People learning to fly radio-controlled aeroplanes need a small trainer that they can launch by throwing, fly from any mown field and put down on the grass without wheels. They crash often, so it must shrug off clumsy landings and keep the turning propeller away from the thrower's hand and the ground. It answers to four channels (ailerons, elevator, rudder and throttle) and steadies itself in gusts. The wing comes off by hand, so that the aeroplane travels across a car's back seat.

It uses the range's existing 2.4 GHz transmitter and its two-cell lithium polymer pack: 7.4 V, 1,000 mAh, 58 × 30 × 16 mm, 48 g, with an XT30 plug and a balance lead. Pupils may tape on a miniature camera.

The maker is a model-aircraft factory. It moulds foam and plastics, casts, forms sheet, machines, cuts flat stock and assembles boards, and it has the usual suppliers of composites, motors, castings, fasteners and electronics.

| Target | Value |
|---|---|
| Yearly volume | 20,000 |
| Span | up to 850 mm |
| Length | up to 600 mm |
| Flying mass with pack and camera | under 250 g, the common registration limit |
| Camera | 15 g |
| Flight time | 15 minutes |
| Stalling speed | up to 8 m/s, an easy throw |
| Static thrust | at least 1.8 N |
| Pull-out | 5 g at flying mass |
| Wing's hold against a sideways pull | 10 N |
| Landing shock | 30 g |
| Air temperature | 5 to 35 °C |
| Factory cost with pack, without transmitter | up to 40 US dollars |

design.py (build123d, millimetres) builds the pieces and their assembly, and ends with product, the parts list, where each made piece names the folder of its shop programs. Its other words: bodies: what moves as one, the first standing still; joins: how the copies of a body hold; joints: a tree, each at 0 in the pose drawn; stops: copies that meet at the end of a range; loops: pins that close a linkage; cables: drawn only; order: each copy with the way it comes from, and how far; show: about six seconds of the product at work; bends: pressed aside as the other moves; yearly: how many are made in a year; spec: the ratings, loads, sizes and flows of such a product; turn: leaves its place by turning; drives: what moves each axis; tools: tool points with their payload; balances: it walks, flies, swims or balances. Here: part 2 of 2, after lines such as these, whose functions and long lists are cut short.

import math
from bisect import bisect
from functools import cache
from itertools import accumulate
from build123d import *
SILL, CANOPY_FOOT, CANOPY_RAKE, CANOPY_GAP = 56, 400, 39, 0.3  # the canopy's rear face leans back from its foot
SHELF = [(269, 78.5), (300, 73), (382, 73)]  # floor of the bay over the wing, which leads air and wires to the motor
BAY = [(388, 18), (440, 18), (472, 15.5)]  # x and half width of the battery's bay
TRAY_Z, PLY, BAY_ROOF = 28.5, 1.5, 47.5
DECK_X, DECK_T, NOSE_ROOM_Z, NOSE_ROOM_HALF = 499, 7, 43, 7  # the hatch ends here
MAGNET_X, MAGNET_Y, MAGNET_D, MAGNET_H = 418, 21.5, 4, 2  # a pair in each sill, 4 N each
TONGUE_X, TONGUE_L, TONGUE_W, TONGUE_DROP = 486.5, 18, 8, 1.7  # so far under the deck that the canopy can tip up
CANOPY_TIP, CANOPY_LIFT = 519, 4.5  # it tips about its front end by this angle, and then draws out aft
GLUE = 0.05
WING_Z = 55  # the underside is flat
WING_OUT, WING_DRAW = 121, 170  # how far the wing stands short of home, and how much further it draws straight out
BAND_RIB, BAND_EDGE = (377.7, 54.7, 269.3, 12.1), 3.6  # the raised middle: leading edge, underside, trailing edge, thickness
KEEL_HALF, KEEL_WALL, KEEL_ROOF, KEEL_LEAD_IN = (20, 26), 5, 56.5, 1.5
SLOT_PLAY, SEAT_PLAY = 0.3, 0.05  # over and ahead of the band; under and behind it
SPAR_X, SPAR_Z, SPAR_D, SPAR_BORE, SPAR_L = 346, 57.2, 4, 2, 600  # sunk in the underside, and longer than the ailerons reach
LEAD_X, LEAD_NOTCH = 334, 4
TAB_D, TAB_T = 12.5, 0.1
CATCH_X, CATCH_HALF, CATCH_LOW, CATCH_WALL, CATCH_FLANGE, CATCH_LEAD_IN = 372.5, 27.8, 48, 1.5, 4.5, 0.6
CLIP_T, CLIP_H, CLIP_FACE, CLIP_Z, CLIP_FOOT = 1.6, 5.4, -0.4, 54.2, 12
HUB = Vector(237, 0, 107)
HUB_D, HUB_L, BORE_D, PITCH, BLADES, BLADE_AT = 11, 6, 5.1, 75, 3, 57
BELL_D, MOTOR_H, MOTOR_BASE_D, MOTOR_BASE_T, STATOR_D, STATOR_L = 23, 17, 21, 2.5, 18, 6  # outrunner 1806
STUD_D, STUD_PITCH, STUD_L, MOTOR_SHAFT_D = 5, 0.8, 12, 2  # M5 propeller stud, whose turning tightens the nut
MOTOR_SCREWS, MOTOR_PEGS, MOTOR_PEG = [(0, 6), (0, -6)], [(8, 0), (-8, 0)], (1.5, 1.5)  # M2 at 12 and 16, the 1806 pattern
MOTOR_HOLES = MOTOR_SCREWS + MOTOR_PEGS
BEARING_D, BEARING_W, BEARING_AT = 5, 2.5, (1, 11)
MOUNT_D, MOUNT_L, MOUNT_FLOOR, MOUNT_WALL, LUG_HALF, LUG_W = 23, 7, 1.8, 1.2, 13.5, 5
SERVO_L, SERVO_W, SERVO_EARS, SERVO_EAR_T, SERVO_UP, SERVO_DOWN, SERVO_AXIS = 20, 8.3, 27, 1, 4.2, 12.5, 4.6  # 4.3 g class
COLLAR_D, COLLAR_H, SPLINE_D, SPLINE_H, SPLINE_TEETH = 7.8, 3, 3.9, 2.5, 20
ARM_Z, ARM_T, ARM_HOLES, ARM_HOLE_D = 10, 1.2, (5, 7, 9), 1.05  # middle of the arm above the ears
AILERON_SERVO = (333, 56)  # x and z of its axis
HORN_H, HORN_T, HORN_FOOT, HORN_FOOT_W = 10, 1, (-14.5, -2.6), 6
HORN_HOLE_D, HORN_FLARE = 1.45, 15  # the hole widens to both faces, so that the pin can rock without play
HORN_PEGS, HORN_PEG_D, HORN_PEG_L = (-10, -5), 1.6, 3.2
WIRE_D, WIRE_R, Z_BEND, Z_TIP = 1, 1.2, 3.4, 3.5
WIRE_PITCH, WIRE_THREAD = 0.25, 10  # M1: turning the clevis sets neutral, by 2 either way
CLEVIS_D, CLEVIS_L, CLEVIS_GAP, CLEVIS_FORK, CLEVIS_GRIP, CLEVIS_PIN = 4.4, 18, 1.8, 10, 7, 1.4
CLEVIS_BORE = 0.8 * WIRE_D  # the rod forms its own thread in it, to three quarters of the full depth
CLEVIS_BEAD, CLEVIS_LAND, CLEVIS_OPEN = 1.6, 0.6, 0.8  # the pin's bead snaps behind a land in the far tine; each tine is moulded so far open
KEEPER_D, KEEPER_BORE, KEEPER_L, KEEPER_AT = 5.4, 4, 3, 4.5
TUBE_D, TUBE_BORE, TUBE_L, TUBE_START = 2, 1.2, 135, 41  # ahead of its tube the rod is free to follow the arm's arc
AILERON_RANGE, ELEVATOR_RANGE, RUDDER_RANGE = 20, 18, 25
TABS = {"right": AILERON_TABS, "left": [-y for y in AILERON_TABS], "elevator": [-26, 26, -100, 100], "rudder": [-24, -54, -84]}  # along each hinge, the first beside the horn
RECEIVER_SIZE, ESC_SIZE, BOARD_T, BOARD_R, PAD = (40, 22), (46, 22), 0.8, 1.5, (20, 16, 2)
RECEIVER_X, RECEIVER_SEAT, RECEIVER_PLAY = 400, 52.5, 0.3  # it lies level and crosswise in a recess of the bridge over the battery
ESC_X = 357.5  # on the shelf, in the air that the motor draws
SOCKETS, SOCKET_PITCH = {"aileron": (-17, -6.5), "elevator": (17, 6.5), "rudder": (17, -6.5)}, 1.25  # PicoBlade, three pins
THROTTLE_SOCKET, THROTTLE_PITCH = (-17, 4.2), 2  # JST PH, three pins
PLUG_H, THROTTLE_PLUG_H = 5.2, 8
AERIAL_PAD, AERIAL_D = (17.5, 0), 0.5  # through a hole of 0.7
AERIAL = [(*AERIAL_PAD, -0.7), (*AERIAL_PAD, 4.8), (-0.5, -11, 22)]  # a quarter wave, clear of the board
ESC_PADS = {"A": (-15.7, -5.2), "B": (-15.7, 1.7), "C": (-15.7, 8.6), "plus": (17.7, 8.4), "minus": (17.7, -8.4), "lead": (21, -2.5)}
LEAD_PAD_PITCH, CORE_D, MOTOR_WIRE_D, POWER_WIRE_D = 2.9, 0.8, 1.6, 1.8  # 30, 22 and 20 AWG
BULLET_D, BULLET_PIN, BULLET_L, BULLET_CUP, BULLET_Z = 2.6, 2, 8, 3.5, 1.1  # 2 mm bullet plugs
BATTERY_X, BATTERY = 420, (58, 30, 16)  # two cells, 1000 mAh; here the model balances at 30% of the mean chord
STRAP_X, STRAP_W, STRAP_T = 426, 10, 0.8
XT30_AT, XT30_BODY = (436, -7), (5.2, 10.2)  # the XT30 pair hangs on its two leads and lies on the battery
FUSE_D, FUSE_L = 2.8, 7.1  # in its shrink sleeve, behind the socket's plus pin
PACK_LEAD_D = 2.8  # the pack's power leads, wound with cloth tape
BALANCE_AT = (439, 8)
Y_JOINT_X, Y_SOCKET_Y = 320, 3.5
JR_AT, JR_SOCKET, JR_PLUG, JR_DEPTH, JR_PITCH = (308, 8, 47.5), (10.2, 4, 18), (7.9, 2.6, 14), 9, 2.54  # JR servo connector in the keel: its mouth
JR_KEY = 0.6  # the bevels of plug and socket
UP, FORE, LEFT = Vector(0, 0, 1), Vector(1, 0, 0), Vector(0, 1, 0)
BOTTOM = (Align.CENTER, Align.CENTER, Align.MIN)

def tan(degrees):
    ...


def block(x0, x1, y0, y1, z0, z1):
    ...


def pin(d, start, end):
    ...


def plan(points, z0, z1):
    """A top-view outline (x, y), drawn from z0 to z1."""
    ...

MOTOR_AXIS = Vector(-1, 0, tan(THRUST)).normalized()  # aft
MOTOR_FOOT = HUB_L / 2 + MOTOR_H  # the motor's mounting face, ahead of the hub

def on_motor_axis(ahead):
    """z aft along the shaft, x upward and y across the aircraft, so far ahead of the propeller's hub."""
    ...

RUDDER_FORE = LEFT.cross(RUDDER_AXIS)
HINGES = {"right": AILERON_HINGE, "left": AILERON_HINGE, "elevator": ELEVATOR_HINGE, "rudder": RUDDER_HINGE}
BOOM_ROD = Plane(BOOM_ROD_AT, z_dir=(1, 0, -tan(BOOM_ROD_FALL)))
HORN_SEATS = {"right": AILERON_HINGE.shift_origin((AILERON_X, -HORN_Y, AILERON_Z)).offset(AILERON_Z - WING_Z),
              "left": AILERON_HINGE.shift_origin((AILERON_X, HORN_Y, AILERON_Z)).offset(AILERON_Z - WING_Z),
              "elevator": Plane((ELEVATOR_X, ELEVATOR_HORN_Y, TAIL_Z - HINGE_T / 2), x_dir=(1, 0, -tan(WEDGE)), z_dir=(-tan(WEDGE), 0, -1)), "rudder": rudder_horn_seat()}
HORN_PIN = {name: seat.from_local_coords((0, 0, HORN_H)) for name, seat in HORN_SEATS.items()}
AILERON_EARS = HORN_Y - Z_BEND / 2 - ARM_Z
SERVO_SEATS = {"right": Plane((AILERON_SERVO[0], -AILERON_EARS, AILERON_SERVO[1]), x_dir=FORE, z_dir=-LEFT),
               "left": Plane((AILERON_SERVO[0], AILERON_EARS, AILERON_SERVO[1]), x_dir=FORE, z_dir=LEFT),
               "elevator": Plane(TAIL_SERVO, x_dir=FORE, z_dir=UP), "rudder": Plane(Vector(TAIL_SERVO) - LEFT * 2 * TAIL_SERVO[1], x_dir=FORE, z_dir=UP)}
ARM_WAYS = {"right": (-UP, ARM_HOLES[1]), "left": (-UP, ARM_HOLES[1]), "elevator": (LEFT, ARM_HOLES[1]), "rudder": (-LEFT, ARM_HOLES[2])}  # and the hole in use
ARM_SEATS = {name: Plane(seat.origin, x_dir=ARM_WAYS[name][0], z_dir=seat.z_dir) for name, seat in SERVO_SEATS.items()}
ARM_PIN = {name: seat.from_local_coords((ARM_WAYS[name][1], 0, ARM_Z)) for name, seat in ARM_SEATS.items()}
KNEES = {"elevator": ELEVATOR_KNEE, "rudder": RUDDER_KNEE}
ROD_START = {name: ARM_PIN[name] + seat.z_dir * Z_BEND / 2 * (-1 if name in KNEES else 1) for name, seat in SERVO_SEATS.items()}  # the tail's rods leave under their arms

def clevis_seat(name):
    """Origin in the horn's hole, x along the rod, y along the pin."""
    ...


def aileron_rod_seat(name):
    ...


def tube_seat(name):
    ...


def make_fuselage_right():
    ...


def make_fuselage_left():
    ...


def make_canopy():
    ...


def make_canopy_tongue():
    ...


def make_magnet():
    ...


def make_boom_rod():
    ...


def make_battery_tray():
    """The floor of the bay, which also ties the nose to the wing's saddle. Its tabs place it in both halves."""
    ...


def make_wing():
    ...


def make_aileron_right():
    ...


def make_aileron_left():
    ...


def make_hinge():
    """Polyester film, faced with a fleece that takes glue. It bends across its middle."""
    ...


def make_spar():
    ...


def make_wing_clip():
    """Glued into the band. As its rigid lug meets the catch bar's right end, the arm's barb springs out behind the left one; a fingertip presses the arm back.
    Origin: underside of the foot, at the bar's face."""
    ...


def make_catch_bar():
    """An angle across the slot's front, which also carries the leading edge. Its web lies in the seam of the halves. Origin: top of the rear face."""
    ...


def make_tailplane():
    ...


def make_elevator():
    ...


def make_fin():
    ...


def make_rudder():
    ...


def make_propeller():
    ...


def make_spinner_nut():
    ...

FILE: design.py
def make_motor_mount():
    """A cup that opens forward; the motor stands on its floor, at z = 0. Two lugs lie in the foam against the torque."""
    with BuildPart() as mount:
        with BuildSketch():
            Circle(MOUNT_D / 2)
        extrude(amount=-MOUNT_L, taper=0.5)
        with BuildSketch():
            Rectangle(LUG_W, 2 * LUG_HALF)
        extrude(amount=-MOUNT_L, taper=0.5)
        with BuildSketch(Plane.XY.offset(-MOUNT_L)):
            Circle(MOUNT_D / 2 - MOUNT_WALL)
            Rectangle(LUG_W - 2 * MOUNT_WALL, 2 * (LUG_HALF - MOUNT_WALL))
        extrude(amount=MOUNT_L - MOUNT_FLOOR, taper=0.5, mode=Mode.SUBTRACT)
        fillet(mount.edges().filter_by_position(Axis.Z, -MOUNT_FLOOR - 0.01, -MOUNT_FLOOR + 0.01), 0.4)
        with BuildSketch():
            Circle(3)
            with Locations(*MOTOR_SCREWS):
                Circle(1.1)
            with PolarLocations(7.4, 4, 45):  # cooling air
                Circle(2.3)
        extrude(amount=-MOUNT_L, mode=Mode.SUBTRACT)
        with BuildSketch():  # pegs find the motor's other two holes
            with Locations(*MOTOR_PEGS):
                Circle(MOTOR_PEG[0] / 2)
        extrude(amount=MOTOR_PEG[1], taper=3)
        fillet([e for e in mount.edges().filter_by(GeomType.CIRCLE).filter_by_position(Axis.Z, -0.01, 0.01) if abs(e.radius - MOTOR_PEG[0] / 2) < 0.01], 0.2)
    return mount.part


def make_motor_base():
    with BuildPart() as base:
        with BuildSketch():
            Circle(MOTOR_BASE_D / 2)
            with PolarLocations(MOTOR_BASE_D / 2 - 1, 4, 45):
                Circle(3.8, mode=Mode.SUBTRACT)
            with Locations(*MOTOR_HOLES):
                Circle(1, mode=Mode.SUBTRACT)
        extrude(amount=MOTOR_BASE_T)
        Cylinder(3.5, BEARING_AT[1] + BEARING_W, align=BOTTOM)
        Cylinder(BEARING_D / 2 - 0.5, MOTOR_H, align=BOTTOM, mode=Mode.SUBTRACT)
        add([pin(BEARING_D, (0, 0, 0), (0, 0, BEARING_AT[0] + BEARING_W)), pin(BEARING_D, (0, 0, BEARING_AT[1]), (0, 0, MOTOR_H))], mode=Mode.SUBTRACT)
    return base.part


def make_motor_windings():
    with BuildPart() as stator:
        with Locations((0, 0, (MOTOR_BASE_T + MOTOR_H) / 2 - 1)):
            Cylinder(STATOR_D / 2, STATOR_L)
            Cylinder(STATOR_D / 2 - 1, STATOR_L + 3.5)
            Cylinder(3.5, MOTOR_H, mode=Mode.SUBTRACT)
            with PolarLocations(STATOR_D * 0.42, 12):
                Box(STATOR_D * 0.3, 0.7, MOTOR_H, mode=Mode.SUBTRACT)
    return stator.part


def make_motor_bearing():
    with BuildPart() as bearing:
        with BuildSketch():
            Circle(BEARING_D / 2)
            Circle(MOTOR_SHAFT_D / 2 + 0.02, mode=Mode.SUBTRACT)
        extrude(amount=BEARING_W)
    return bearing.part


def make_motor_bell():
    with BuildPart() as bell:
        with BuildSketch(Plane.XY.offset(MOTOR_BASE_T + 1)):
            Circle(BELL_D / 2)
            Circle(STATOR_D / 2 + 0.25, mode=Mode.SUBTRACT)
        extrude(amount=MOTOR_H - MOTOR_BASE_T - 3)
        with BuildSketch(Plane.XY.offset(MOTOR_H - 2.5)):
            Circle(BELL_D / 2)
            with PolarLocations(6.9, 6):
                Circle(2, mode=Mode.SUBTRACT)
        extrude(amount=1.3)
        chamfer(bell.edges().group_by(Axis.Z)[-1].sort_by(SortBy.LENGTH)[-1], 0.6)
        add([pin(9, (0, 0, MOTOR_H - 2), (0, 0, MOTOR_H)), pin(STUD_D, (0, 0, MOTOR_H), (0, 0, MOTOR_H + STUD_L)), pin(MOTOR_SHAFT_D, (0, 0, 0), (0, 0, MOTOR_H - 2)),
             pin(3, (0, 0, BEARING_AT[1] + BEARING_W + 0.05), (0, 0, MOTOR_H - 2)), pin(3.4, (0, 0, 0.45), (0, 0, BEARING_AT[0] - 0.05))])
        chamfer(bell.edges().group_by(Axis.Z)[-1], 0.5)
    return bell.part


def make_motor_screw():
    """ISO 4762 M2 x 4. A hex screwdriver with a blade of 150 reaches it straight from the hatch, and the motor then draws out aft."""
    with BuildPart() as screw:
        Cylinder(1.9, 2, align=BOTTOM)
        chamfer(screw.edges().group_by(Axis.Z)[-1], 0.15)
        add(pin(2, (0, 0, -4), (0, 0, 0)))
        with BuildSketch(Plane.XY.offset(2)):
            RegularPolygon(0.75, 6, major_radius=False)
        extrude(amount=-1.1, mode=Mode.SUBTRACT)
    return screw.part


# ======== Servos and linkages ========
def make_servo_case():
    middle = SERVO_AXIS - SERVO_L / 2
    with BuildPart() as case:
        with BuildSketch(Plane.XY.offset(-SERVO_DOWN)):
            with Locations((middle, 0)):
                RectangleRounded(SERVO_L, SERVO_W, 0.6)
        extrude(amount=SERVO_DOWN + SERVO_UP)
        with BuildSketch():
            with Locations((middle, 0)):
                RectangleRounded(SERVO_EARS, SERVO_W - 0.6, 0.8)
                with GridLocations(SERVO_EARS - 3.4, 0, 2, 1):
                    Circle(0.8, mode=Mode.SUBTRACT)
        extrude(amount=SERVO_EAR_T)
        with BuildSketch(Plane.XY.offset(SERVO_UP)):
            Circle(COLLAR_D / 2)
            with Locations((-COLLAR_D / 2 - 1, 0)):
                Circle(2.2)
        extrude(amount=COLLAR_H)
        with Locations((0, 0, SERVO_UP + COLLAR_H)):
            Hole(SPLINE_D / 2 + 0.05, 4)
    return case.part


def spline(play=0.0):
    return Face(Wire.make_polygon([Vector(SPLINE_D / 2 - 0.22 * (k % 2) + play, 0, 0).rotate(Axis.Z, 180 * k / SPLINE_TEETH) for k in range(2 * SPLINE_TEETH)]))


def make_servo_output():
    top = SERVO_UP + COLLAR_H
    with BuildPart() as output:
        add(pin(SPLINE_D, (0, 0, top - 3.95), (0, 0, top + 0.2)))
        extrude(Pos(0, 0, top + 0.2) * spline(), amount=SPLINE_H - 0.2, dir=UP)
    return output.part


def make_servo_arm():
    """The arm that comes with the servo, with its screw."""
    low, top = SERVO_UP + COLLAR_H + 0.4, ARM_Z + ARM_T / 2
    with BuildPart() as arm:
        add(pin(SPLINE_D + 2, (0, 0, low), (0, 0, top)))
        with BuildSketch(Plane.XY.offset(top - ARM_T)):
            Polygon((0, -2.4), (ARM_HOLES[-1], -1.5), (ARM_HOLES[-1], 1.5), (0, 2.4), align=None)
            with Locations((ARM_HOLES[-1], 0)):
                Circle(1.5)
            with Locations(*((r, 0) for r in ARM_HOLES)):
                Circle(ARM_HOLE_D / 2, mode=Mode.SUBTRACT)
        extrude(amount=ARM_T)
        extrude(Pos(0, 0, low) * spline(0.01), amount=SPLINE_H - 0.4, dir=UP, mode=Mode.SUBTRACT)
        add(pin(3.2, (0, 0, top), (0, 0, top + 0.9)))
        with Locations((0, 0, top + 0.9)):
            Box(2, 0.4, 1.2, mode=Mode.SUBTRACT)
            Box(0.4, 2, 1.2, mode=Mode.SUBTRACT)
    return arm.part


def make_horn():
    """Origin over the hinge line, in the surface's face. Two pegs go through the foam."""
    rear, front = HORN_FOOT
    with BuildPart() as horn:
        with BuildSketch(Plane.XZ):
            Polygon((rear + 1.5, 0.4), (front, 0.4), (2, HORN_H - 3.5), (2, HORN_H), (-1.6, HORN_H + 1.1), align=None)
            with Locations((0, HORN_H)):
                Circle(2)
        extrude(amount=HORN_T / 2, both=True)
        with BuildSketch(Plane.XZ):
            with Locations((0, HORN_H), (0, HORN_H - 2.8)):
                Circle(HORN_HOLE_D / 2)
        extrude(amount=HORN_T / 2, both=True, taper=-HORN_FLARE, mode=Mode.SUBTRACT)
        with BuildSketch():
            with Locations(((rear + front) / 2, 0)):
                RectangleRounded(front - rear, HORN_FOOT_W, 1)
        extrude(amount=HORN_T)
        add([pin(HORN_PEG_D, (x, 0, 0.5), (x, 0, -HORN_PEG_L)) for x in HORN_PEGS])
    return horn.part


def clevis_eye(spread=0.0):
    """The stepped hole in the far tine."""
    face = CLEVIS_GAP / 2 + spread
    return pin(HORN_HOLE_D, (0, face, 0), (0, face + CLEVIS_D, 0)).fuse(pin(CLEVIS_BEAD + 0.3, (0, face + CLEVIS_LAND, 0), (0, face + CLEVIS_D, 0)))


def clevis(spread):
    """Origin in the pin, which stands on one tine and passes through the horn into the other. spread: how far each tine stands open."""
    r, face = CLEVIS_D / 2, CLEVIS_GAP / 2
    neck, half = face + CLEVIS_LAND + GLUE, math.sqrt(r * r - face * face)
    section = lambda x, y: Wire([Edge.make_three_point_arc((x, y + face, -half), (x, y + r, 0), (x, y + face, half)), Edge.make_line((x, y + face, half), (x, y + face, -half))])
    with BuildPart() as piece:
        add(Solid.make_loft([section(-r, spread), section(r, spread), section(CLEVIS_FORK, 0)], ruled=True))
        mirror(about=Plane.XZ)
        with BuildSketch():
            Polygon((CLEVIS_FORK, CLEVIS_BORE / 2), (CLEVIS_L, CLEVIS_BORE / 2), (CLEVIS_L, r - 0.5), (CLEVIS_FORK, r), align=None)
        revolve(axis=Axis.X)
        add(clevis_eye(spread), mode=Mode.SUBTRACT)
        with BuildSketch(Plane.XY.shift_origin((0, -spread, 0))):
            Polygon((0, -face - 0.2), (CLEVIS_PIN / 2, -face - 0.2), (CLEVIS_PIN / 2, neck), (CLEVIS_BEAD / 2, neck), (CLEVIS_BEAD / 2, neck + 0.15), (CLEVIS_PIN / 2 - 0.15, r), (0, r), align=None)
        revolve(axis=Axis.Y)
    return piece.part


def make_clevis():
    return clevis(0)


def tube(outside, bore, length):
    with BuildPart() as piece:
        with BuildSketch():
            Circle(outside / 2)
            Circle(bore / 2, mode=Mode.SUBTRACT)
        extrude(amount=length)
    return piece.part


def make_keeper():
    return tube(KEEPER_D, KEEPER_BORE, KEEPER_L)


def make_guide_tube():
    return tube(TUBE_D, TUBE_BORE, TUBE_L)


def rod_corners(name):
    """From the Z-bend's tip to the end in the clevis. The ailerons' rod has its origin in the arm's hole."""
    start, low = ROD_START[name], ARM_PIN[name] * 2 - ROD_START[name]
    end = clevis_seat(name).from_local_coords((CLEVIS_L - CLEVIS_GRIP, 0, 0))
    way, axis = KNEES.get(name, end) - start, SERVO_SEATS[name].z_dir
    tip = low - (way - axis * way.dot(axis)).normalized() * Z_TIP
    if name in KNEES:
        return [tip, low, start, KNEES[name], end]
    return [aileron_rod_seat(name).to_local_coords(p) for p in (tip, low, start, end)]


def bent_wire(corners, d=WIRE_D):
    edges, at = [], corners[0]
    for before, corner, after in zip(corners, corners[1:], corners[2:]):
        a, b = (corner - before).normalized(), (after - corner).normalized()
        back = WIRE_R * tan(a.get_angle(b) / 2)
        edges += [Edge.make_line(at, corner - a * back), Edge.make_tangent_arc(corner - a * back, a, at := corner + b * back)]
    with BuildPart() as rod:
        with BuildSketch(Plane(corners[0], z_dir=corners[1] - corners[0])):
            Circle(d / 2)
        sweep(path=Wire([*edges, Edge.make_line(at, corners[-1])]))
    return rod.part


def make_aileron_rod():
    return bent_wire(rod_corners("right"))


def make_elevator_rod():
    return bent_wire(rod_corners("elevator"))


def make_rudder_rod():
    return bent_wire(rod_corners("rudder"))


# ======== Electrics, none of which is seen from outside ========
def board(size, *holes):
    with BuildPart() as piece:
        with BuildSketch():
            RectangleRounded(*size, BOARD_R)
            for at, d in holes:
                with Locations(at):
                    Circle(d / 2, mode=Mode.SUBTRACT)
        extrude(amount=BOARD_T)
    return piece.part


def make_receiver_board():
    return board(RECEIVER_SIZE, (AERIAL_PAD, AERIAL_D + 0.2))


def make_speed_controller():
    return board(ESC_SIZE)


def make_aerial():
    return bent_wire([Vector(corner) for corner in AERIAL], AERIAL_D)


def make_board_pad():
    with BuildPart() as pad:
        Box(*PAD, align=BOTTOM)
    return pad.part


def plug_room(y=0):
    return [block(-1.1, 1.1, y - 2.2, y + 2.2, 1, 5), block(1, 2, y - 0.8, y + 0.8, 2, 5)]


def make_servo_socket():
    """PicoBlade header, three pins, upright; the key slot is in one long wall."""
    with BuildPart() as socket:
        Box(3.2, 5.5, 4.2, align=BOTTOM)
        add(plug_room(), mode=Mode.SUBTRACT)
    return socket.part


def make_servo_plug():
    with BuildPart() as plug:
        add([block(-1.12, 1.12, -2.2, 2.2, 1, 4.3), block(-1.5, 1.5, -2.7, 2.7, 4.3, PLUG_H), block(1, 1.5, -0.7, 0.7, 2.2, 4.3)])
    return plug.part


def make_throttle_socket():
    """JST PH header, three pins, upright."""
    with BuildPart() as socket:
        Box(4.5, 7.9, 6, align=BOTTOM)
        add([block(-1.7, 1.7, -3.4, 3.4, 1.3, 7), block(-3, -1, -1.4, 1.4, 2, 7)], mode=Mode.SUBTRACT)
    return socket.part


def make_throttle_plug():
    with BuildPart() as plug:
        add([block(-1.7, 1.7, -3.42, 3.42, 1.3, 6.1), block(-2.25, 2.25, -3.9, 3.9, 6.1, THROTTLE_PLUG_H), block(-2.25, -1, -1.3, 1.3, 2.5, 6.1)])
    return plug.part


def make_motor_socket():
    """A bullet socket, soldered flat on its pad and open toward -x. Origin: middle of the pad."""
    with BuildPart() as socket:
        add(pin(BULLET_D, (1.2, 0, BULLET_Z), (-BULLET_L, 0, BULLET_Z)))
        add([pin(BULLET_PIN, (3.5 - BULLET_L, 0, BULLET_Z), (-BULLET_L, 0, BULLET_Z)), block(2, -BULLET_L, -2, 2, -1, 0)], mode=Mode.SUBTRACT)
    return socket.part


def make_motor_plug():
    with BuildPart() as plug:
        add([pin(BULLET_PIN + 0.04, (3.4 - BULLET_L, 0, BULLET_Z), (-BULLET_L, 0, BULLET_Z)), pin(BULLET_D, (-BULLET_L, 0, BULLET_Z), (-BULLET_L - BULLET_CUP, 0, BULLET_Z))])
    return plug.part


def xt30_outline(less=0.0):
    """Square at the plus pole and cut off at the minus pole, so that it goes in one way only."""
    x, y = (v / 2 - less for v in XT30_BODY)
    return [(-x, y), (-x, 1.3 - y), (1.3 - x, -y), (x - 1.3, -y), (x, 1.3 - y), (x, y)]


def make_power_socket():
    with BuildPart() as socket:
        add(plan(xt30_outline(), -1.5, 8))
        add(plan(xt30_outline(0.6), 2.5, 8), mode=Mode.SUBTRACT)
        add([pin(2.2, (0, y, -3.5), (0, y, -1)) for y in (-2.5, 2.5)])
    return socket.part


def make_power_plug():
    with BuildPart() as plug:
        add([plan(xt30_outline(0.6), 2.5, 8), plan(xt30_outline(), 8, 13)])
        add([pin(2.2, (0, y, 12), (0, y, 15)) for y in (-2.5, 2.5)])
    return plug.part


def make_fuse():
    """Soldered into the plus lead. Origin: its end at the power socket's pin; it runs toward -z."""
    with BuildPart() as fuse:
        Cylinder(FUSE_D / 2, FUSE_L, align=(Align.CENTER, Align.CENTER, Align.MAX))
    return fuse.part


def make_balance_plug():
    """JST XH, three pins at 2.5."""
    with BuildPart() as plug:
        Box(7.5, 9.8, 4, align=BOTTOM)
        add([block(0, 4, y - 0.5, y + 0.5, 1.5, 2.5) for y in (-2.5, 0, 2.5)], mode=Mode.SUBTRACT)
    return plug.part


def make_battery():
    with BuildPart() as pack:
        Box(*BATTERY, align=BOTTOM)
        fillet(pack.edges(), 1.5)
    return pack.part


def make_battery_strap():
    _, width, height = BATTERY
    with BuildPart() as strap:
        with BuildSketch(Plane.YZ):
            with Locations((0, (height - PLY) / 2)):
                RectangleRounded(width + 2 * STRAP_T, height + PLY + 2 * STRAP_T, STRAP_T + 0.1)
                RectangleRounded(width, height + PLY, 0.1, mode=Mode.SUBTRACT)
        extrude(amount=STRAP_W / 2, both=True)
    return strap.part


def make_y_joint():
    """The head of the ailerons' Y-lead, with a PicoBlade socket for each servo."""
    with BuildPart() as joint:
        Box(5, 4 * Y_SOCKET_Y, 4.2, align=BOTTOM)
        add([*plug_room(-Y_SOCKET_Y), *plug_room(Y_SOCKET_Y)], mode=Mode.SUBTRACT)
    return joint.part


def make_wing_socket():
    """JR servo connector, the shroud with the pins, which takes the plug one way round only. Origin in its mouth; it runs toward -z."""
    with BuildPart() as socket:
        Box(*JR_SOCKET, align=(Align.CENTER, Align.CENTER, Align.MAX))
        with BuildSketch() as mouth:
            Rectangle(*JR_PLUG[:2])
            chamfer(mouth.vertices().group_by(Axis.Y)[0], JR_KEY)
        extrude(amount=-JR_DEPTH, mode=Mode.SUBTRACT)
    return socket.part


def make_wing_plug():
    """JR servo connector, three contacts at 2.54; two bevelled edges key it."""
    with BuildPart() as plug:
        with Locations((0, 0, -JR_DEPTH)):
            Box(JR_PLUG[0] + 0.04, *JR_PLUG[1:], align=BOTTOM)
        chamfer(plug.edges().filter_by(Axis.Z).group_by(Axis.Y)[0], JR_KEY)
    return plug.part


# ======== Assembly ========
WING = Pos(0, -WING_OUT, 0)
LINKAGES = {"right": WING, "left": WING, "elevator": Pos(), "rudder": Pos()}  # copies 1 to 4 of servo, horn, clevis and keeper
MOTOR = on_motor_axis(MOTOR_FOOT).location
RECEIVER = Plane((RECEIVER_X, 0, RECEIVER_SEAT + PAD[2]), x_dir=LEFT, z_dir=UP).location
ESC = Plane((ESC_X, 0, SHELF[-1][1] + PAD[2]), x_dir=-FORE, z_dir=UP).location
BATTERY_Z = TRAY_Z + PLY
BATTERY_TOP = BATTERY_Z + BATTERY[2]
XT30 = Plane((*XT30_AT, BATTERY_TOP + XT30_BODY[0] / 2), x_dir=UP, z_dir=FORE).location  # its square side, the plus pole, lies to the right
JR = Plane(JR_AT, x_dir=FORE, z_dir=LEFT).location
Y_JOINT = Location((Y_JOINT_X, 0, KEEL_ROOF), (180, 0, 0))
PLUG_SEATS = [*(RECEIVER * Pos(x, y, BOARD_T) for x, y in SOCKETS.values()), *(WING * Y_JOINT * Pos(0, y, 0) for y in (Y_SOCKET_Y, -Y_SOCKET_Y))]
BULLET_SEATS = [ESC * Pos(*ESC_PADS[phase], BOARD_T) for phase in "ABC"]
TAB_SEATS = [(name, on * HINGES[name].location * Pos(0, y, -TAB_T / 2)) for name, on in LINKAGES.items() for y in TABS[name]]

if __name__ == "__main__":
    servo_case, servo_output, servo_arm, horn, fork, keeper = make_servo_case(), make_servo_output(), make_servo_arm(), make_horn(), make_clevis(), make_keeper()
    hinge, aileron_rod, guide_tube, magnet = make_hinge(), make_aileron_rod(), make_guide_tube(), make_magnet()
    bearing, screw, pad, socket, plug = make_motor_bearing(), make_motor_screw(), make_board_pad(), make_servo_socket(), make_servo_plug()
    motor_socket, motor_plug = make_motor_socket(), make_motor_plug()
    assembly = Compound(children=[
        Location() * make_fuselage_right(),  # Fuselage right-1
        Location() * make_fuselage_left(),  # Fuselage left-1
        Location() * make_canopy(),  # Canopy-1
        Location((TONGUE_X + TONGUE_L / 2, 0, SILL - DECK_T - TONGUE_DROP - PLY)) * make_canopy_tongue(),  # Canopy tongue-1
        *[Location((MAGNET_X, y, z)) * magnet for z in (SILL - MAGNET_H, SILL) for y in (-MAGNET_Y, MAGNET_Y)],  # Magnet
        BOOM_ROD.location * make_boom_rod(),  # Boom rod-1
        Location((0, 0, TRAY_Z)) * make_battery_tray(),  # Battery tray-1
        Location((CATCH_X, 0, BAND_RIB[1] - SEAT_PLAY)) * make_catch_bar(),  # Catch bar-1
        WING * make_wing(),  # Wing-1
        WING * make_aileron_right(),  # Aileron right-1
        WING * make_aileron_left(),  # Aileron left-1
        WING * Location((SPAR_X, 0, SPAR_Z), (90, 0, 0)) * make_spar(),  # Spar-1
        WING * Location((CATCH_X, 0, CLIP_Z)) * make_wing_clip(),  # Wing clip-1
        WING * Y_JOINT * make_y_joint(),  # Y joint-1
        WING * JR * make_wing_socket(),  # Wing socket-1
        WING * JR * make_wing_plug(),  # Wing plug-1
        Location() * make_tailplane(),  # Tailplane-1
        Location() * make_elevator(),  # Elevator-1
        Location() * make_fin(),  # Fin-1
        Location() * make_rudder(),  # Rudder-1
        *[seat * hinge for _, seat in TAB_SEATS],  # Hinge
        MOTOR * make_motor_mount(),  # Motor mount-1
        MOTOR * make_motor_base(),  # Motor base-1
        MOTOR * make_motor_windings(),  # Motor windings-1
        *[MOTOR * Location((0, 0, z)) * bearing for z in BEARING_AT],  # Motor bearing
        MOTOR * make_motor_bell(),  # Motor bell-1
        *[MOTOR * Location((x, y, -MOUNT_FLOOR), (180, 0, 0)) * screw for x, y in MOTOR_SCREWS],  # Motor screw
        on_motor_axis(0).location * Rot(0, 0, BLADE_AT) * make_propeller(),  # Propeller-1
        on_motor_axis(-HUB_L / 2).location * make_spinner_nut(),  # Spinner nut-1
        *[on * SERVO_SEATS[name].location * servo_case for name, on in LINKAGES.items()],  # Servo case
        *[on * ARM_SEATS[name].location * servo_output for name, on in LINKAGES.items()],  # Servo output
        *[on * ARM_SEATS[name].location * servo_arm for name, on in LINKAGES.items()],  # Servo arm
        *[on * HORN_SEATS[name].location * horn for name, on in LINKAGES.items()],  # Horn
        *[on * clevis_seat(name).location * fork for name, on in LINKAGES.items()],  # Clevis
        *[on * clevis_seat(name).location * Location((KEEPER_AT, 0, 0), (0, 90, 0)) * keeper for name, on in LINKAGES.items()],  # Keeper
        *[WING * aileron_rod_seat(name).location * aileron_rod for name in ("right", "left")],  # Aileron rod
        Location() * make_elevator_rod(),  # Elevator rod-1
        Location() * make_rudder_rod(),  # Rudder rod-1
        *[tube_seat(name).location * guide_tube for name in KNEES],  # Guide tube
        RECEIVER * make_receiver_board(),  # Receiver board-1
        RECEIVER * make_aerial(),  # Aerial-1
        ESC * make_speed_controller(),  # Speed controller-1
        *[on * Location((0, 0, -PAD[2])) * pad for on in (RECEIVER, ESC)],  # Board pad
        *[seat * socket for seat in PLUG_SEATS[:len(SOCKETS)]],  # Servo socket
        *[seat * plug for seat in PLUG_SEATS],  # Servo plug
        RECEIVER * Location((*THROTTLE_SOCKET, BOARD_T)) * make_throttle_socket(),  # Throttle socket-1
        RECEIVER * Location((*THROTTLE_SOCKET, BOARD_T)) * make_throttle_plug(),  # Throttle plug-1
        *[seat * motor_socket for seat in BULLET_SEATS],  # Motor socket
        *[seat * motor_plug for seat in BULLET_SEATS],  # Motor plug
        XT30 * make_power_socket(),  # Power socket-1
        XT30 * make_power_plug(),  # Power plug-1
        XT30 * Location((0, 2.5, -3.5)) * make_fuse(),  # Fuse-1
        Location((BATTERY_X, 0, BATTERY_Z)) * make_battery(),  # Battery-1
        Location((STRAP_X, 0, BATTERY_Z)) * make_battery_strap(),  # Battery strap-1
        Location((*BALANCE_AT, BATTERY_TOP), (0, 0, 180)) * make_balance_plug(),  # Balance plug-1
    ])


# ======== Product ========
def made(name, material, finish, **more):
    return name, {"folder": name.lower().replace(" ", "_"), "material": material, "finish": finish, **more}


def bought(name, sold_as, material, finish, grams, **more):
    return name, {"bought": sold_as, "material": material, "finish": finish, "grams": grams, **more}


def copies(name, count):
    return [f"{name}-{k + 1}" for k in range(count)]


def place(name, point):
    """A point of a linkage, where it stands in the assembly."""
    return list(LINKAGES[name].position + point)


def lead(d, colour, *through):
    """A cable through (body, point, direction); points on the wing are given as if it were home."""
    return {"d": d, "finish": f"{colour} rubber", "through": [[body, list(Vector(at) + WING.position * (body == "wing")), list(way)] for body, at, way in through]}


def servo_lead(*through, pins=-UP, first_pins=None, first=CORE_D, last=SOCKET_PITCH):
    """Signal, 5 V and ground side by side. pins: the way that they lie at the last end; first_pins: at the first, where that has pads or a plug; first and last: their pitch at the ends."""
    ways, sides = [Vector(way).normalized() for _, _, way in through[::-1]], [pins]
    for a, b in zip(ways, ways[1:]):
        sides.insert(0, sides[0] - (a + b) * sides[0].dot(b) / (1 + a.dot(b)))
    if first_pins is not None:
        sides[0] = first_pins
    pitches = [first, *[CORE_D] * (len(through) - 2), last]
    return [lead(CORE_D, colour, *((body, Vector(at) + side * pitch * k, way) for (body, at, way), side, pitch in zip(through, sides, pitches)))
            for k, colour in ((-1, "orange"), (0, "red"), (1, "brown"))]


def on_board(seat, at, height=0):
    return (seat * Pos(*at, BOARD_T + height)).position


def into_receiver(name):
    return "frame", on_board(RECEIVER, SOCKETS[name], PLUG_H), -UP


def route(body, *points):
    return [(body, at, way) for at, way in points]


def up_shaft(y):
    """From the duct up behind the battery and the receiver."""
    x = (SHELF[-1][0] + BAY[0][0]) / 2
    return route("frame", ((x - 6, y * 1.5, 22.5), FORE), ((x, y, 30), UP), ((x, y, 55), UP))


def tail_servo_lead(name):
    x, y, z = SERVO_SEATS[name].origin
    return "frame", (x + SERVO_AXIS, y, z - 5.5), FORE


def motor_wire(seat, k, colour):
    """From its plug in the hatch, back over the speed controller, and through the pylon up to the motor's underside."""
    pitch, foot, cup = (MOTOR_WIRE_D + 0.2) * k, on_motor_axis(MOTOR_FOOT), (seat * Pos(-BULLET_L - BULLET_CUP, 0, BULLET_Z)).position
    return lead(MOTOR_WIRE_D, colour, *route(
        "frame", (cup, FORE), ((cup.X + 5.3, (cup.Y + pitch) / 2, cup.Z + 5.2), (0, (pitch - cup.Y) / 9, 1)), ((cup.X, pitch, cup.Z + 10.4), AFT), ((345, pitch, 85), AFT), ((305, pitch, 82.5), AFT),
        ((272, pitch, 81.5), (-1, 0, -0.1)), ((258, pitch, 80.8), AFT), (foot.from_local_coords((-17, pitch, 1.3)), foot.x_dir), (foot.from_local_coords((-10.3, pitch, 1.3)), foot.x_dir)))


def xt30_pin(side, end):
    """side: -1 for the plus pole, on the right, and 1 for the minus pole."""
    return (XT30 * Pos(0, -2.5 * side, end)).position

def pigtail(pad, side, colour):
    """From the speed controller's pad forward along the bay's right side, and down to the power socket or, for the plus pole, to its fuse."""
    at, y = on_board(ESC, ESC_PADS[pad]), XT30_AT[1] - 4 + 1.1 * side
    return lead(POWER_WIRE_D, colour, *route("frame", (at, UP), ((at.X + 7, (3 * at.Y + y) / 4, 81.5), (1, (y - at.Y) / 16, 0)), ((368, y, 80.5), FORE), ((392, y - 1, 75), (1, 0, -0.5)),
                                             ((414, y + 3, 60), (1, 0, -0.8)), (xt30_pin(side, -3.5 - FUSE_L * (side < 0)), FORE)))


AFT, DOWN = -FORE, -UP
JR_PINS = AFT  # from signal to ground, in the wing's socket and its plug alike
WHITE = "white plastic"
OUTRUNNER = "brushless outrunner motor 1806, 2450 KV, 7.4 V 10 A, shaft M5"
SERVO = "hobby servo sub-micro 4.3 g, plastic gears, 5 V 0.4 A, 0.06 N m"
SURFACES = {  # joint, piece, the piece and the body that it hangs on, rod, range
    "right": ("right aileron", "Aileron right-1", "Wing-1", "wing", "Aileron rod-1", AILERON_RANGE),
    "left": ("left aileron", "Aileron left-1", "Wing-1", "wing", "Aileron rod-2", AILERON_RANGE),
    "elevator": ("elevator", "Elevator-1", "Tailplane-1", "frame", "Elevator rod-1", ELEVATOR_RANGE),
    "rudder": ("rudder", "Rudder-1", "Fin-1", "frame", "Rudder rod-1", RUDDER_RANGE)}
HINGE_COPIES = {name: [f"Hinge-{k}" for k, (of, _) in enumerate(TAB_SEATS, 1) if of == name] for name in SURFACES}
SERVO_HOMES = {"right": "Wing-1", "left": "Wing-1", "elevator": "Fuselage left-1", "rudder": "Fuselage right-1"}
SERVO_STALL, SERVO_SPEED = 0.06, 545  # N m and degrees a second
MOTOR_KT, MOTOR_RPM = 0.0039, 18100  # N m an ampere; unloaded at 7.4 V

bodies = {"frame": [], "wing": ["Wing-1", "Spar-1", "Wing clip-1", "Y joint-1", "Servo plug-4", "Servo plug-5", "Wing socket-1", "Wing plug-1", *HINGE_COPIES["right"], *HINGE_COPIES["left"], *copies("Servo case", 2)],
          "propeller": ["Motor bell-1", "Propeller-1", "Spinner nut-1"]}
joints = [{"name": "wing", "type": "slide", "on": "frame", "moves": "wing", "at": [AILERON_SERVO[0], 0, WING_Z], "axis": [0, 1, 0], "range": [-WING_DRAW, WING_OUT], "comes_out": True,
           "holds_by": ["Wing clip-1", "Catch bar-1"]},
          {"name": "propeller", "type": "hinge", "on": "frame", "moves": "propeller", "at": list(HUB), "axis": list(MOTOR_AXIS)}]
drives = [{"joint": "propeller", "by": ["Motor base-1", "Motor bell-1"], "rated": round(7 * MOTOR_KT, 3), "peak": round(10 * MOTOR_KT, 3), "speed": MOTOR_RPM * 6}]
loops, linkage_joins, bent_tabs = [], [], []
for k, (name, (joint, piece, fixed, on, rod, swing)) in enumerate(SURFACES.items(), 1):
    home, tabs = {"after": {"wing": WING_OUT}} if on == "wing" else {}, HINGE_COPIES[name]
    line = HINGES[name].shift_origin(HINGES[name].origin + HINGES[name].y_dir * HINGES[name].to_local_coords(HORN_PIN[name]).Y)
    ratio = abs((HORN_PIN[name] - line.origin).cross(clevis_seat(name).x_dir).dot(line.y_dir)) / ARM_WAYS[name][1]
    bodies |= {joint: [piece, f"Horn-{k}"], f"{joint} servo": [f"Servo output-{k}", f"Servo arm-{k}"], f"{joint} rod": [rod, f"Clevis-{k}", f"Keeper-{k}"]}
    joints += [{"name": joint, "type": "hinge", "on": on, "moves": joint, "at": place(name, line.origin), "axis": list(-line.y_dir), "range": [-swing, swing], "flexes": tabs[0], **home},
               {"name": f"{joint} servo", "type": "hinge", "on": on, "moves": f"{joint} servo", "at": place(name, ARM_SEATS[name].from_local_coords((0, 0, SERVO_UP + COLLAR_H))), "axis": list(SERVO_SEATS[name].z_dir)},
               {"name": f"{joint} rod", "type": "ball", "on": f"{joint} servo", "moves": f"{joint} rod", "at": place(name, ARM_PIN[name]), "axis": list(SERVO_SEATS[name].z_dir)}]
    loops.append({"between": [f"{joint} rod", joint], "at": place(name, HORN_PIN[name]), "axis": list(HORN_SEATS[name].y_dir), "type": "ball"})
    drives.append({"joint": joint, "by": [f"Servo case-{k}", f"Servo output-{k}"], "rated": round(SERVO_STALL * ratio / 3, 3), "peak": round(SERVO_STALL * ratio, 3), "speed": round(SERVO_SPEED / ratio)})
    linkage_joins += [[f"Horn-{k}", piece, "glue"], [f"Keeper-{k}", f"Clevis-{k}", "press"], [f"Servo case-{k}", SERVO_HOMES[name], "glue"],
                      [f"Clevis-{k}", rod, "press"],  # the rod forms its own thread in the nylon, and so sits tight where it is set
                      *([tab, fixed, "glue"] for tab in tabs), [tabs[0], piece, "glue"]]
    bent_tabs += [[tab, piece] for tab in tabs[1:]]  # they are glued into the surface as the first one is, and bend with it


def servo_unit(k):
    return [f"Servo case-{k}", f"Servo output-{k}", f"Servo arm-{k}"]


def step(names, way=None, travel=30, **more):
    return {"put": names if isinstance(names, list) else [names], **({"from": list(way), "travel": travel} if way is not None else {}), **more}


def kept_clevis(name):
    """A clevis with its keeper on it."""
    k = list(SURFACES).index(name) + 1
    return {"group": f"{name} clevis", "steps": [step(f"Clevis-{k}"), step(f"Keeper-{k}", clevis_seat(name).x_dir, 15)]}


def hook_up(name):
    """The clevis is screwed on its rod until the surface is neutral, and snapped shut through the horn."""
    return step(f"@{name} clevis", -clevis_seat(name).x_dir, 8)


def tail_drive(name):
    """On the bench the rod is threaded into its tube and hooked into its servo's arm. They are laid into the open half together, the rod's tail first."""
    k, rod = list(SURFACES).index(name) + 1, SURFACES[name][4]
    return {"group": f"{name} drive", "steps": [step(f"Guide tube-{k - 2}"), step(rod, in_place="threaded"), step(servo_unit(k), DOWN)]}


def rod_thread(name):
    *_, corner, end = rod_corners(name)
    return [{"male": True, "d": WIRE_D, "pitch": -WIRE_PITCH, "from": list(end), "to": list(end + (corner - end).normalized() * WIRE_THREAD)}]


def by_hatch(names, *moves):
    return {"put": names, "path": [*map(list, moves), [0, 0, 70]]}


HEADERS, PLUGS = ([f"Throttle {kind}-1", *copies(f"Servo {kind}", len(SOCKETS))] for kind in ("socket", "plug"))
product = {
    "name": "Four-channel foam pusher trainer, 758 mm span",
    "yearly": 20000,
    "pieces": dict([
        *(made(name, "foam", WHITE) for name in ("Fuselage right", "Fuselage left", "Wing", "Aileron right", "Aileron left", "Tailplane", "Elevator", "Fin", "Rudder")),
        made("Canopy", "foam", "black plastic"),
        *(made(name, "plywood", "plywood") for name in ("Canopy tongue", "Battery tray")),
        made("Hinge", "PET", WHITE, flexible=True),
        made("Wing clip", "PC", "dark grey plastic", flexible=True), made("Catch bar", "ABS", "dark grey plastic"),
        made("Motor mount", "PA6-GF30", "black plastic"), made("Propeller", "PA6", "black plastic"), made("Spinner nut", "aluminium 6061-T6", "aluminium"),
        made("Horn", "PA6", "light grey plastic"), made("Keeper", "silicone", "light grey plastic"),
        made("Clevis", "PA6", "grey plastic", flexible=True, set=True),
        *(made(name, "stainless steel 304", "stainless steel", flexible=True, threads=rod_thread(of)) for name, of in (("Aileron rod", "right"), ("Elevator rod", "elevator"), ("Rudder rod", "rudder"))),
        made("Guide tube", "PA6", WHITE),
        made("Receiver board", "FR4", "green plastic"), made("Speed controller", "FR4", "green plastic"), made("Aerial", "copper", "copper"),
        ("Magnet", {"bought": "MAGNET 4x2"}),
        ("Motor screw", {"bought": "ISO4762 M2x4"}),
        bought("Spar", "pultruded carbon tube 4 x 2 x 600", "carbon fibre", "black plastic", 8.7),
        bought("Boom rod", "pultruded carbon rod 2 x 230", "carbon fibre", "black plastic", 1.1),
        bought("Motor base", OUTRUNNER, "aluminium 7075", "black anodised", 2.1,
               threads=[{"male": False, "d": 2, "pitch": 0.4, "from": [x, y, 0], "to": [x, y, MOTOR_BASE_T]} for x, y in MOTOR_HOLES]),
        bought("Motor windings", OUTRUNNER, "copper on silicon steel", "copper", 8),
        bought("Motor bearing", OUTRUNNER, "bearing steel", "steel", 0.2),
        bought("Motor bell", OUTRUNNER, "aluminium and steel", "black anodised", 7.5,
               threads=[{"male": True, "d": STUD_D, "pitch": STUD_PITCH, "from": [0, 0, MOTOR_H], "to": [0, 0, MOTOR_H + STUD_L]}]),
        bought("Servo case", SERVO, "ABS", "black plastic", 4.05), bought("Servo output", SERVO, "pom", WHITE, 0.1), bought("Servo arm", SERVO, "pom", WHITE, 0.15),
        bought("Board pad", "double-sided foam tape 20 x 16 x 2", "foam", "dark grey plastic", 0.1),
        bought("Servo socket", "PicoBlade board header, 3 pins at 1.25, 1 A", "nylon", "ivory plastic", 0.1),
        bought("Servo plug", "PicoBlade plug, 3 pins at 1.25, 1 A", "nylon", WHITE, 0.1),
        bought("Throttle socket", "JST PH connector, board header, 3 pins at 2, 2 A", "nylon", "ivory plastic", 0.15),
        bought("Throttle plug", "JST PH connector, plug, 3 pins at 2, 2 A", "nylon", WHITE, 0.15),
        bought("Y joint", "servo Y-lead, 3 cores, two PicoBlade sockets", "pvc", "black plastic", 1),
        bought("Wing socket", "JR servo connector, socket, 3 pins at 2.54, 3 A", "nylon", "black plastic", 0.5),
        bought("Wing plug", "JR servo connector, plug, 3 pins at 2.54, 3 A", "nylon", "black plastic", 0.3),
        bought("Motor socket", "bullet connector 2 mm, socket, sleeved, 20 A", "brass", "brass", 0.2),
        bought("Motor plug", "bullet connector 2 mm, plug, sleeved, 20 A", "brass", "brass", 0.15),
        bought("Power socket", "XT30 connector, male, 15 A", "nylon", "yellow plastic", 0.8),
        bought("Power plug", "XT30 connector, female, 15 A", "nylon", "yellow plastic", 0.8),
        bought("Fuse", "axial wire-ended fuse 15 A, sleeved", "ceramic and copper", "black plastic", 0.3),
        bought("Balance plug", "JST XH plug, 3 pins", "nylon", WHITE, 0.3),
        bought("Battery", "lithium polymer battery pack 2S, 7.4 V, 1000 mAh, 20 C, with balance lead", "foil pouch, lithium polymer", "blue plastic", 48),
        bought("Battery strap", "hook-and-loop strap 10 x 130", "fabric", "black fabric", 0.6, flexible=True)]),
    "bodies": bodies,
    "joins": [
        ["Fuselage left-1", "Fuselage right-1", "glue"],
        *([piece, half, "glue"] for half in ("Fuselage right-1", "Fuselage left-1")
          for piece in ("Motor mount-1", "Battery tray-1", "Catch bar-1", "Boom rod-1", "Tailplane-1", "Fin-1", *copies("Board pad", 2))),
        *([piece, "Fuselage left-1", "glue"] for piece in ("Guide tube-1", "Magnet-2")), *([piece, "Fuselage right-1", "glue"] for piece in ("Guide tube-2", "Magnet-1")),
        *([piece, "Canopy-1", "glue"] for piece in ("Canopy tongue-1", "Magnet-3", "Magnet-4")), ["Magnet-3", "Magnet-1", "magnet"], ["Magnet-4", "Magnet-2", "magnet"],
        *([piece, "Wing-1", "glue"] for piece in ("Spar-1", "Wing clip-1", "Y joint-1", "Wing socket-1")), *linkage_joins,
        ["Board pad-1", "Receiver board-1", "glue"], ["Board pad-2", "Speed controller-1", "glue"],
        *([socket, "Receiver board-1", "solder"] for socket in [*HEADERS, "Aerial-1"]), *([socket, "Speed controller-1", "solder"] for socket in copies("Motor socket", 3)), ["Fuse-1", "Power socket-1", "solder"],
        # Plugs hold by their sprung contacts, and pull out by hand
        *([plug, socket, "press"] for plug, socket in zip([*PLUGS, *copies("Motor plug", 3)], [*HEADERS, *copies("Motor socket", 3)])),
        ["Servo plug-4", "Y joint-1", "press"], ["Servo plug-5", "Y joint-1", "press"], ["Wing plug-1", "Wing socket-1", "press"], ["Power plug-1", "Power socket-1", "press"],
        # The strap closes by hook and loop, and the power and balance plugs hang on their leads
        ["Battery strap-1", "Battery-1", "tie"], ["Battery strap-1", "Battery tray-1", "tie"], ["Balance plug-1", "Battery-1", "rests"], ["Power socket-1", "Battery-1", "rests"]],
    "joints": joints,
    "loops": loops,
    "drives": drives,
    "stops": [{"joint": "wing", "at": WING_OUT, "between": ["Wing clip-1", "Catch bar-1"]}],
    "bends": [["Wing clip-1", "Catch bar-1"], ["Elevator rod-1", "Guide tube-1"], ["Rudder rod-1", "Guide tube-2"], *bent_tabs],
    "balances": True,  # it flies; on the ground it lies on its belly and a wing tip
    "tools": [{"on": "Canopy-1", "at": [420, 0, 92], "payload_kg": 0.015}],  # a miniature camera, taped on
    # Rails. Battery: 7.4 V (8.4 full), through the XT30 plug, which is the hard stop, to the speed controller. A 15 A fuse behind the plug blows only on a short; no other cut-off lies ahead of the radio and servos.
    #   5 V, 2 A: the speed controller's step-down converter, through the throttle lead to the receiver and its sockets.
    #   3.3 V, 0.1 A: a regulator on each board, for processor, radio and gyros.
    # Motor, 6.5 A for this propeller's 2.2 N: three half bridges of the speed controller, three plugs and wires. It is sensed by its back voltage, and its current by a shunt.
    #   The firmware, which is not part of this design, holds it to 10 A, and stops it alone when it stalls, on loss of signal or at 3.1 V a cell, so that the model glides home.
    # Cooling: air from the chin passes under the battery and over both boards; the propeller draws it, with that from the scoop, through the mount and the motor.
    # Servos, 0.4 A each at stall, with their own potentiometers: elevator and rudder sockets; both ailerons on one socket, by the Y-lead and the wing's plug.
    # Gyros, accelerometers and radio: on the receiver board, with a quarter-wave wire as aerial.
    "cables": [
        *(motor_wire(seat, k, colour) for seat, k, colour in zip(BULLET_SEATS, (1, 0, -1), ("red", "yellow", "black"))),
        pigtail("plus", -1, "red"), pigtail("minus", 1, "black"),
        *(lead(PACK_LEAD_D, colour, *route("frame", ((BATTERY_X + BATTERY[0] / 2, XT30_AT[1] + 2.5 * side, BATTERY_Z + 3), FORE), ((466, XT30_AT[1] + 2.5 * side, BATTERY_Z + 10.8), UP), (xt30_pin(side, 15), AFT)))
          for side, colour in ((-1, "red"), (1, "black"))),
        *(lead(CORE_D, colour, *route("frame", ((BATTERY_X + BATTERY[0] / 2, BALANCE_AT[1] + k, BATTERY_Z + 10), FORE), ((460, BALANCE_AT[1] + k, BATTERY_TOP - 2), UP),
                                      ((BALANCE_AT[0] + 3.7, BALANCE_AT[1] + 2.5 * k, BATTERY_TOP + 2), AFT))) for k, colour in ((-1, "black"), (0, "white"), (1, "red"))),
        *servo_lead(*route("frame", (on_board(ESC, ESC_PADS["lead"]), UP), ((ESC_X - 20, 5, 81.5), (0.3, 0.6, 1)), ((348, 9, 83), FORE), ((372, 10.5, 80.5), (1, 0, -0.2)), ((388, 9, 72), (0.6, -0.6, -0.5)),
                           ((394, -9, 69), -LEFT), (on_board(RECEIVER, THROTTLE_SOCKET, THROTTLE_PLUG_H), DOWN)), pins=AFT, first_pins=-LEFT, first=LEAD_PAD_PITCH, last=THROTTLE_PITCH),
        *servo_lead(tail_servo_lead("elevator"), *up_shaft(3), ("frame", (389, 11, 65), (0.5, 1, 0.2)), into_receiver("elevator"), pins=AFT),
        *servo_lead(tail_servo_lead("rudder"), *up_shaft(0), ("frame", (397, 1, 61), FORE), ("frame", (408, 10.5, 64.5), (0.2, 1, 0.2)), into_receiver("rudder"), pins=AFT),
        *(core for side in (-1, 1) for core in servo_lead(*route(
            "wing", ((LEAD_X, (AILERON_EARS - SERVO_DOWN) * side, 55), (0, -side, 0)), ((LEAD_X, 19 * side, 54), (0, -side, -0.2)), ((329, 9 * side, 48), (-1, -side, -0.6)),
            ((323.5, 4 * side, 45.5), AFT), ((Y_JOINT_X, Y_SOCKET_Y * side, KEEL_ROOF - PLUG_H), UP)), pins=-LEFT)),
        *servo_lead(*route("wing", ((Y_JOINT_X, -2 * Y_SOCKET_Y, KEEL_ROOF - 2), -LEFT), ((314, -15.5, 50.5), (-1, 0, -0.6)), (Vector(JR_AT) - LEFT * JR_SOCKET[2], LEFT)),
                    pins=JR_PINS, last=JR_PITCH),
        # The wing's lead stays in the fuselage, held by the rudder servo. It is plugged in while the keel stands outside, and its slack is tucked into the well.
        *servo_lead(*route("wing", (Vector(JR_AT) + LEFT * (JR_PLUG[2] - JR_DEPTH), LEFT), ((JR_AT[0], 21, 46), (0, 1, -0.12))),
                    *route("frame", ((JR_AT[0], -8, 43.8), LEFT), ((305, -1, 38), (-0.6, 0.2, -1)), ((303, -2.5, 31), DOWN), ((313, -4.5, 26.2), (1, -0.2, -0.2)), ((341, -10.3, 21.6), FORE), ((366, -10.3, 21.5), FORE)),
                    *up_shaft(-3), ("frame", (398, -8, 64), (1, -0.6, 0)), into_receiver("aileron"), pins=AFT, first_pins=JR_PINS, first=JR_PITCH)],
    "order": [
        {"group": "motor", "steps": [
            step("Motor mount-1"), step(["Motor base-1", "Motor windings-1", *copies("Motor bearing", 2), "Motor bell-1"], MOTOR_AXIS), step(copies("Motor screw", 2), -MOTOR_AXIS)]},
        {"group": "receiver", "steps": [step("Receiver board-1"), step([*HEADERS, "Aerial-1"], UP), step("Board pad-1", DOWN)]},
        # The power socket and the throttle plug hang on the speed controller's leads, which are soldered on the bench.
        {"group": "controller", "steps": [step("Speed controller-1"), step(copies("Motor socket", 3), UP), step("Board pad-2", DOWN)]},
        {"group": "power", "steps": [step("Power socket-1"), step("Fuse-1", AFT), step("Power plug-1", FORE)]},
        tail_drive("elevator"), tail_drive("rudder"), *map(kept_clevis, SURFACES),
        {"group": "left half", "steps": [step("Fuselage left-1"), step("Magnet-2", UP), step("@elevator drive", -LEFT)]},
        {"group": "tailplane", "steps": [step("Tailplane-1"), step(HINGE_COPIES["elevator"], AFT), step("Elevator-1", AFT), step("Horn-3", HORN_SEATS["elevator"].z_dir)]},
        {"group": "fin", "steps": [step("Fin-1"), step(HINGE_COPIES["rudder"], -RUDDER_FORE), step("Rudder-1", -RUDDER_FORE), step("Horn-4", HORN_SEATS["rudder"].z_dir)]},
        {"group": "wing", "steps": [
            step("Wing-1"), step("Spar-1", DOWN), step("Wing clip-1", DOWN), step(["Y joint-1", "Wing socket-1"], DOWN), step(servo_unit(1), DOWN), step(servo_unit(2), DOWN),
            step(["Servo plug-4", "Servo plug-5"], DOWN), step([*HINGE_COPIES["right"], *HINGE_COPIES["left"]], AFT), step(["Aileron right-1", "Aileron left-1"], AFT),
            step(copies("Horn", 2), DOWN), step(copies("Aileron rod", 2), in_place="threaded"), hook_up("right"), hook_up("left")]},
        {"group": "canopy", "steps": [step("Canopy-1"), step(["Canopy tongue-1", "Magnet-3", "Magnet-4"], DOWN)]},
        step("Fuselage right-1"), step("Magnet-1", UP), step(["Boom rod-1", "Catch bar-1", "Battery tray-1"], LEFT, 60), step("@motor", LEFT), step("@rudder drive", LEFT),
        step("@left half", LEFT, 50), step("@tailplane", AFT, 50), step("@fin", UP), hook_up("elevator"), hook_up("rudder"),
        by_hatch(["@controller"], (0, 0, 1), (50, 0, 0)), by_hatch(copies("Motor plug", 3), (8, 0, 0)), by_hatch(["@receiver"], (0, 0, 4), (12, 0, 0)), by_hatch(PLUGS, (0, 0, 5), (4, 0, 0)),
        step("Propeller-1", MOTOR_AXIS, 12), step("Spinner nut-1", MOTOR_AXIS, 12),
        {"put": ["@wing"], "path": [[0, -WING_DRAW, 0], [0, -30, -3], [8, -25, -8], [15, -25, -12], [15, -40, -10]]},  # left tip first, which curls up through the slot
        {"put": ["Wing plug-1"], "path": [[0, JR_DEPTH + 1, 0], [0, 0, -30]]},
        by_hatch(["Battery-1"], (22, 0, 0)), step("Battery strap-1", in_place="wound"), step(["@power"], UP, 70), step("Balance plug-1", UP, 70),
        {"put": ["@canopy"], "turn": {"at": [CANOPY_TIP, 0, SILL], "axis": [0, 1, 0], "angle": CANOPY_LIFT}, "path": [[-6.5, 0, 0.5], [0, 0, 50]]}],
    "show": [
        {"move": {"wing": WING_OUT}, "seconds": 1.2},
        {"move": {"propeller": 720, "right aileron": AILERON_RANGE, "left aileron": -AILERON_RANGE}, "seconds": 0.8, "steady": True},
        {"move": {"propeller": 1800, "right aileron": -AILERON_RANGE, "left aileron": AILERON_RANGE, "elevator": ELEVATOR_RANGE}, "seconds": 1.2, "steady": True},
        {"move": {"propeller": 2880, "right aileron": 0, "left aileron": 0, "elevator": -ELEVATOR_RANGE, "rudder": RUDDER_RANGE}, "seconds": 1.2, "steady": True},
        {"move": {"propeller": 3960, "elevator": 0, "rudder": -RUDDER_RANGE}, "seconds": 1.2, "steady": True},
        {"move": {"propeller": 4680, "rudder": 0}, "seconds": 0.8, "steady": True}],
    "spec": {"grams": 200, "size": [536, 758, None], "volts": 7.4, "watts": 24, "run_hours": 0.25, "loads": [{"joint": "wing", "newtons": 10}]},  # watts: the mean of a flight
}
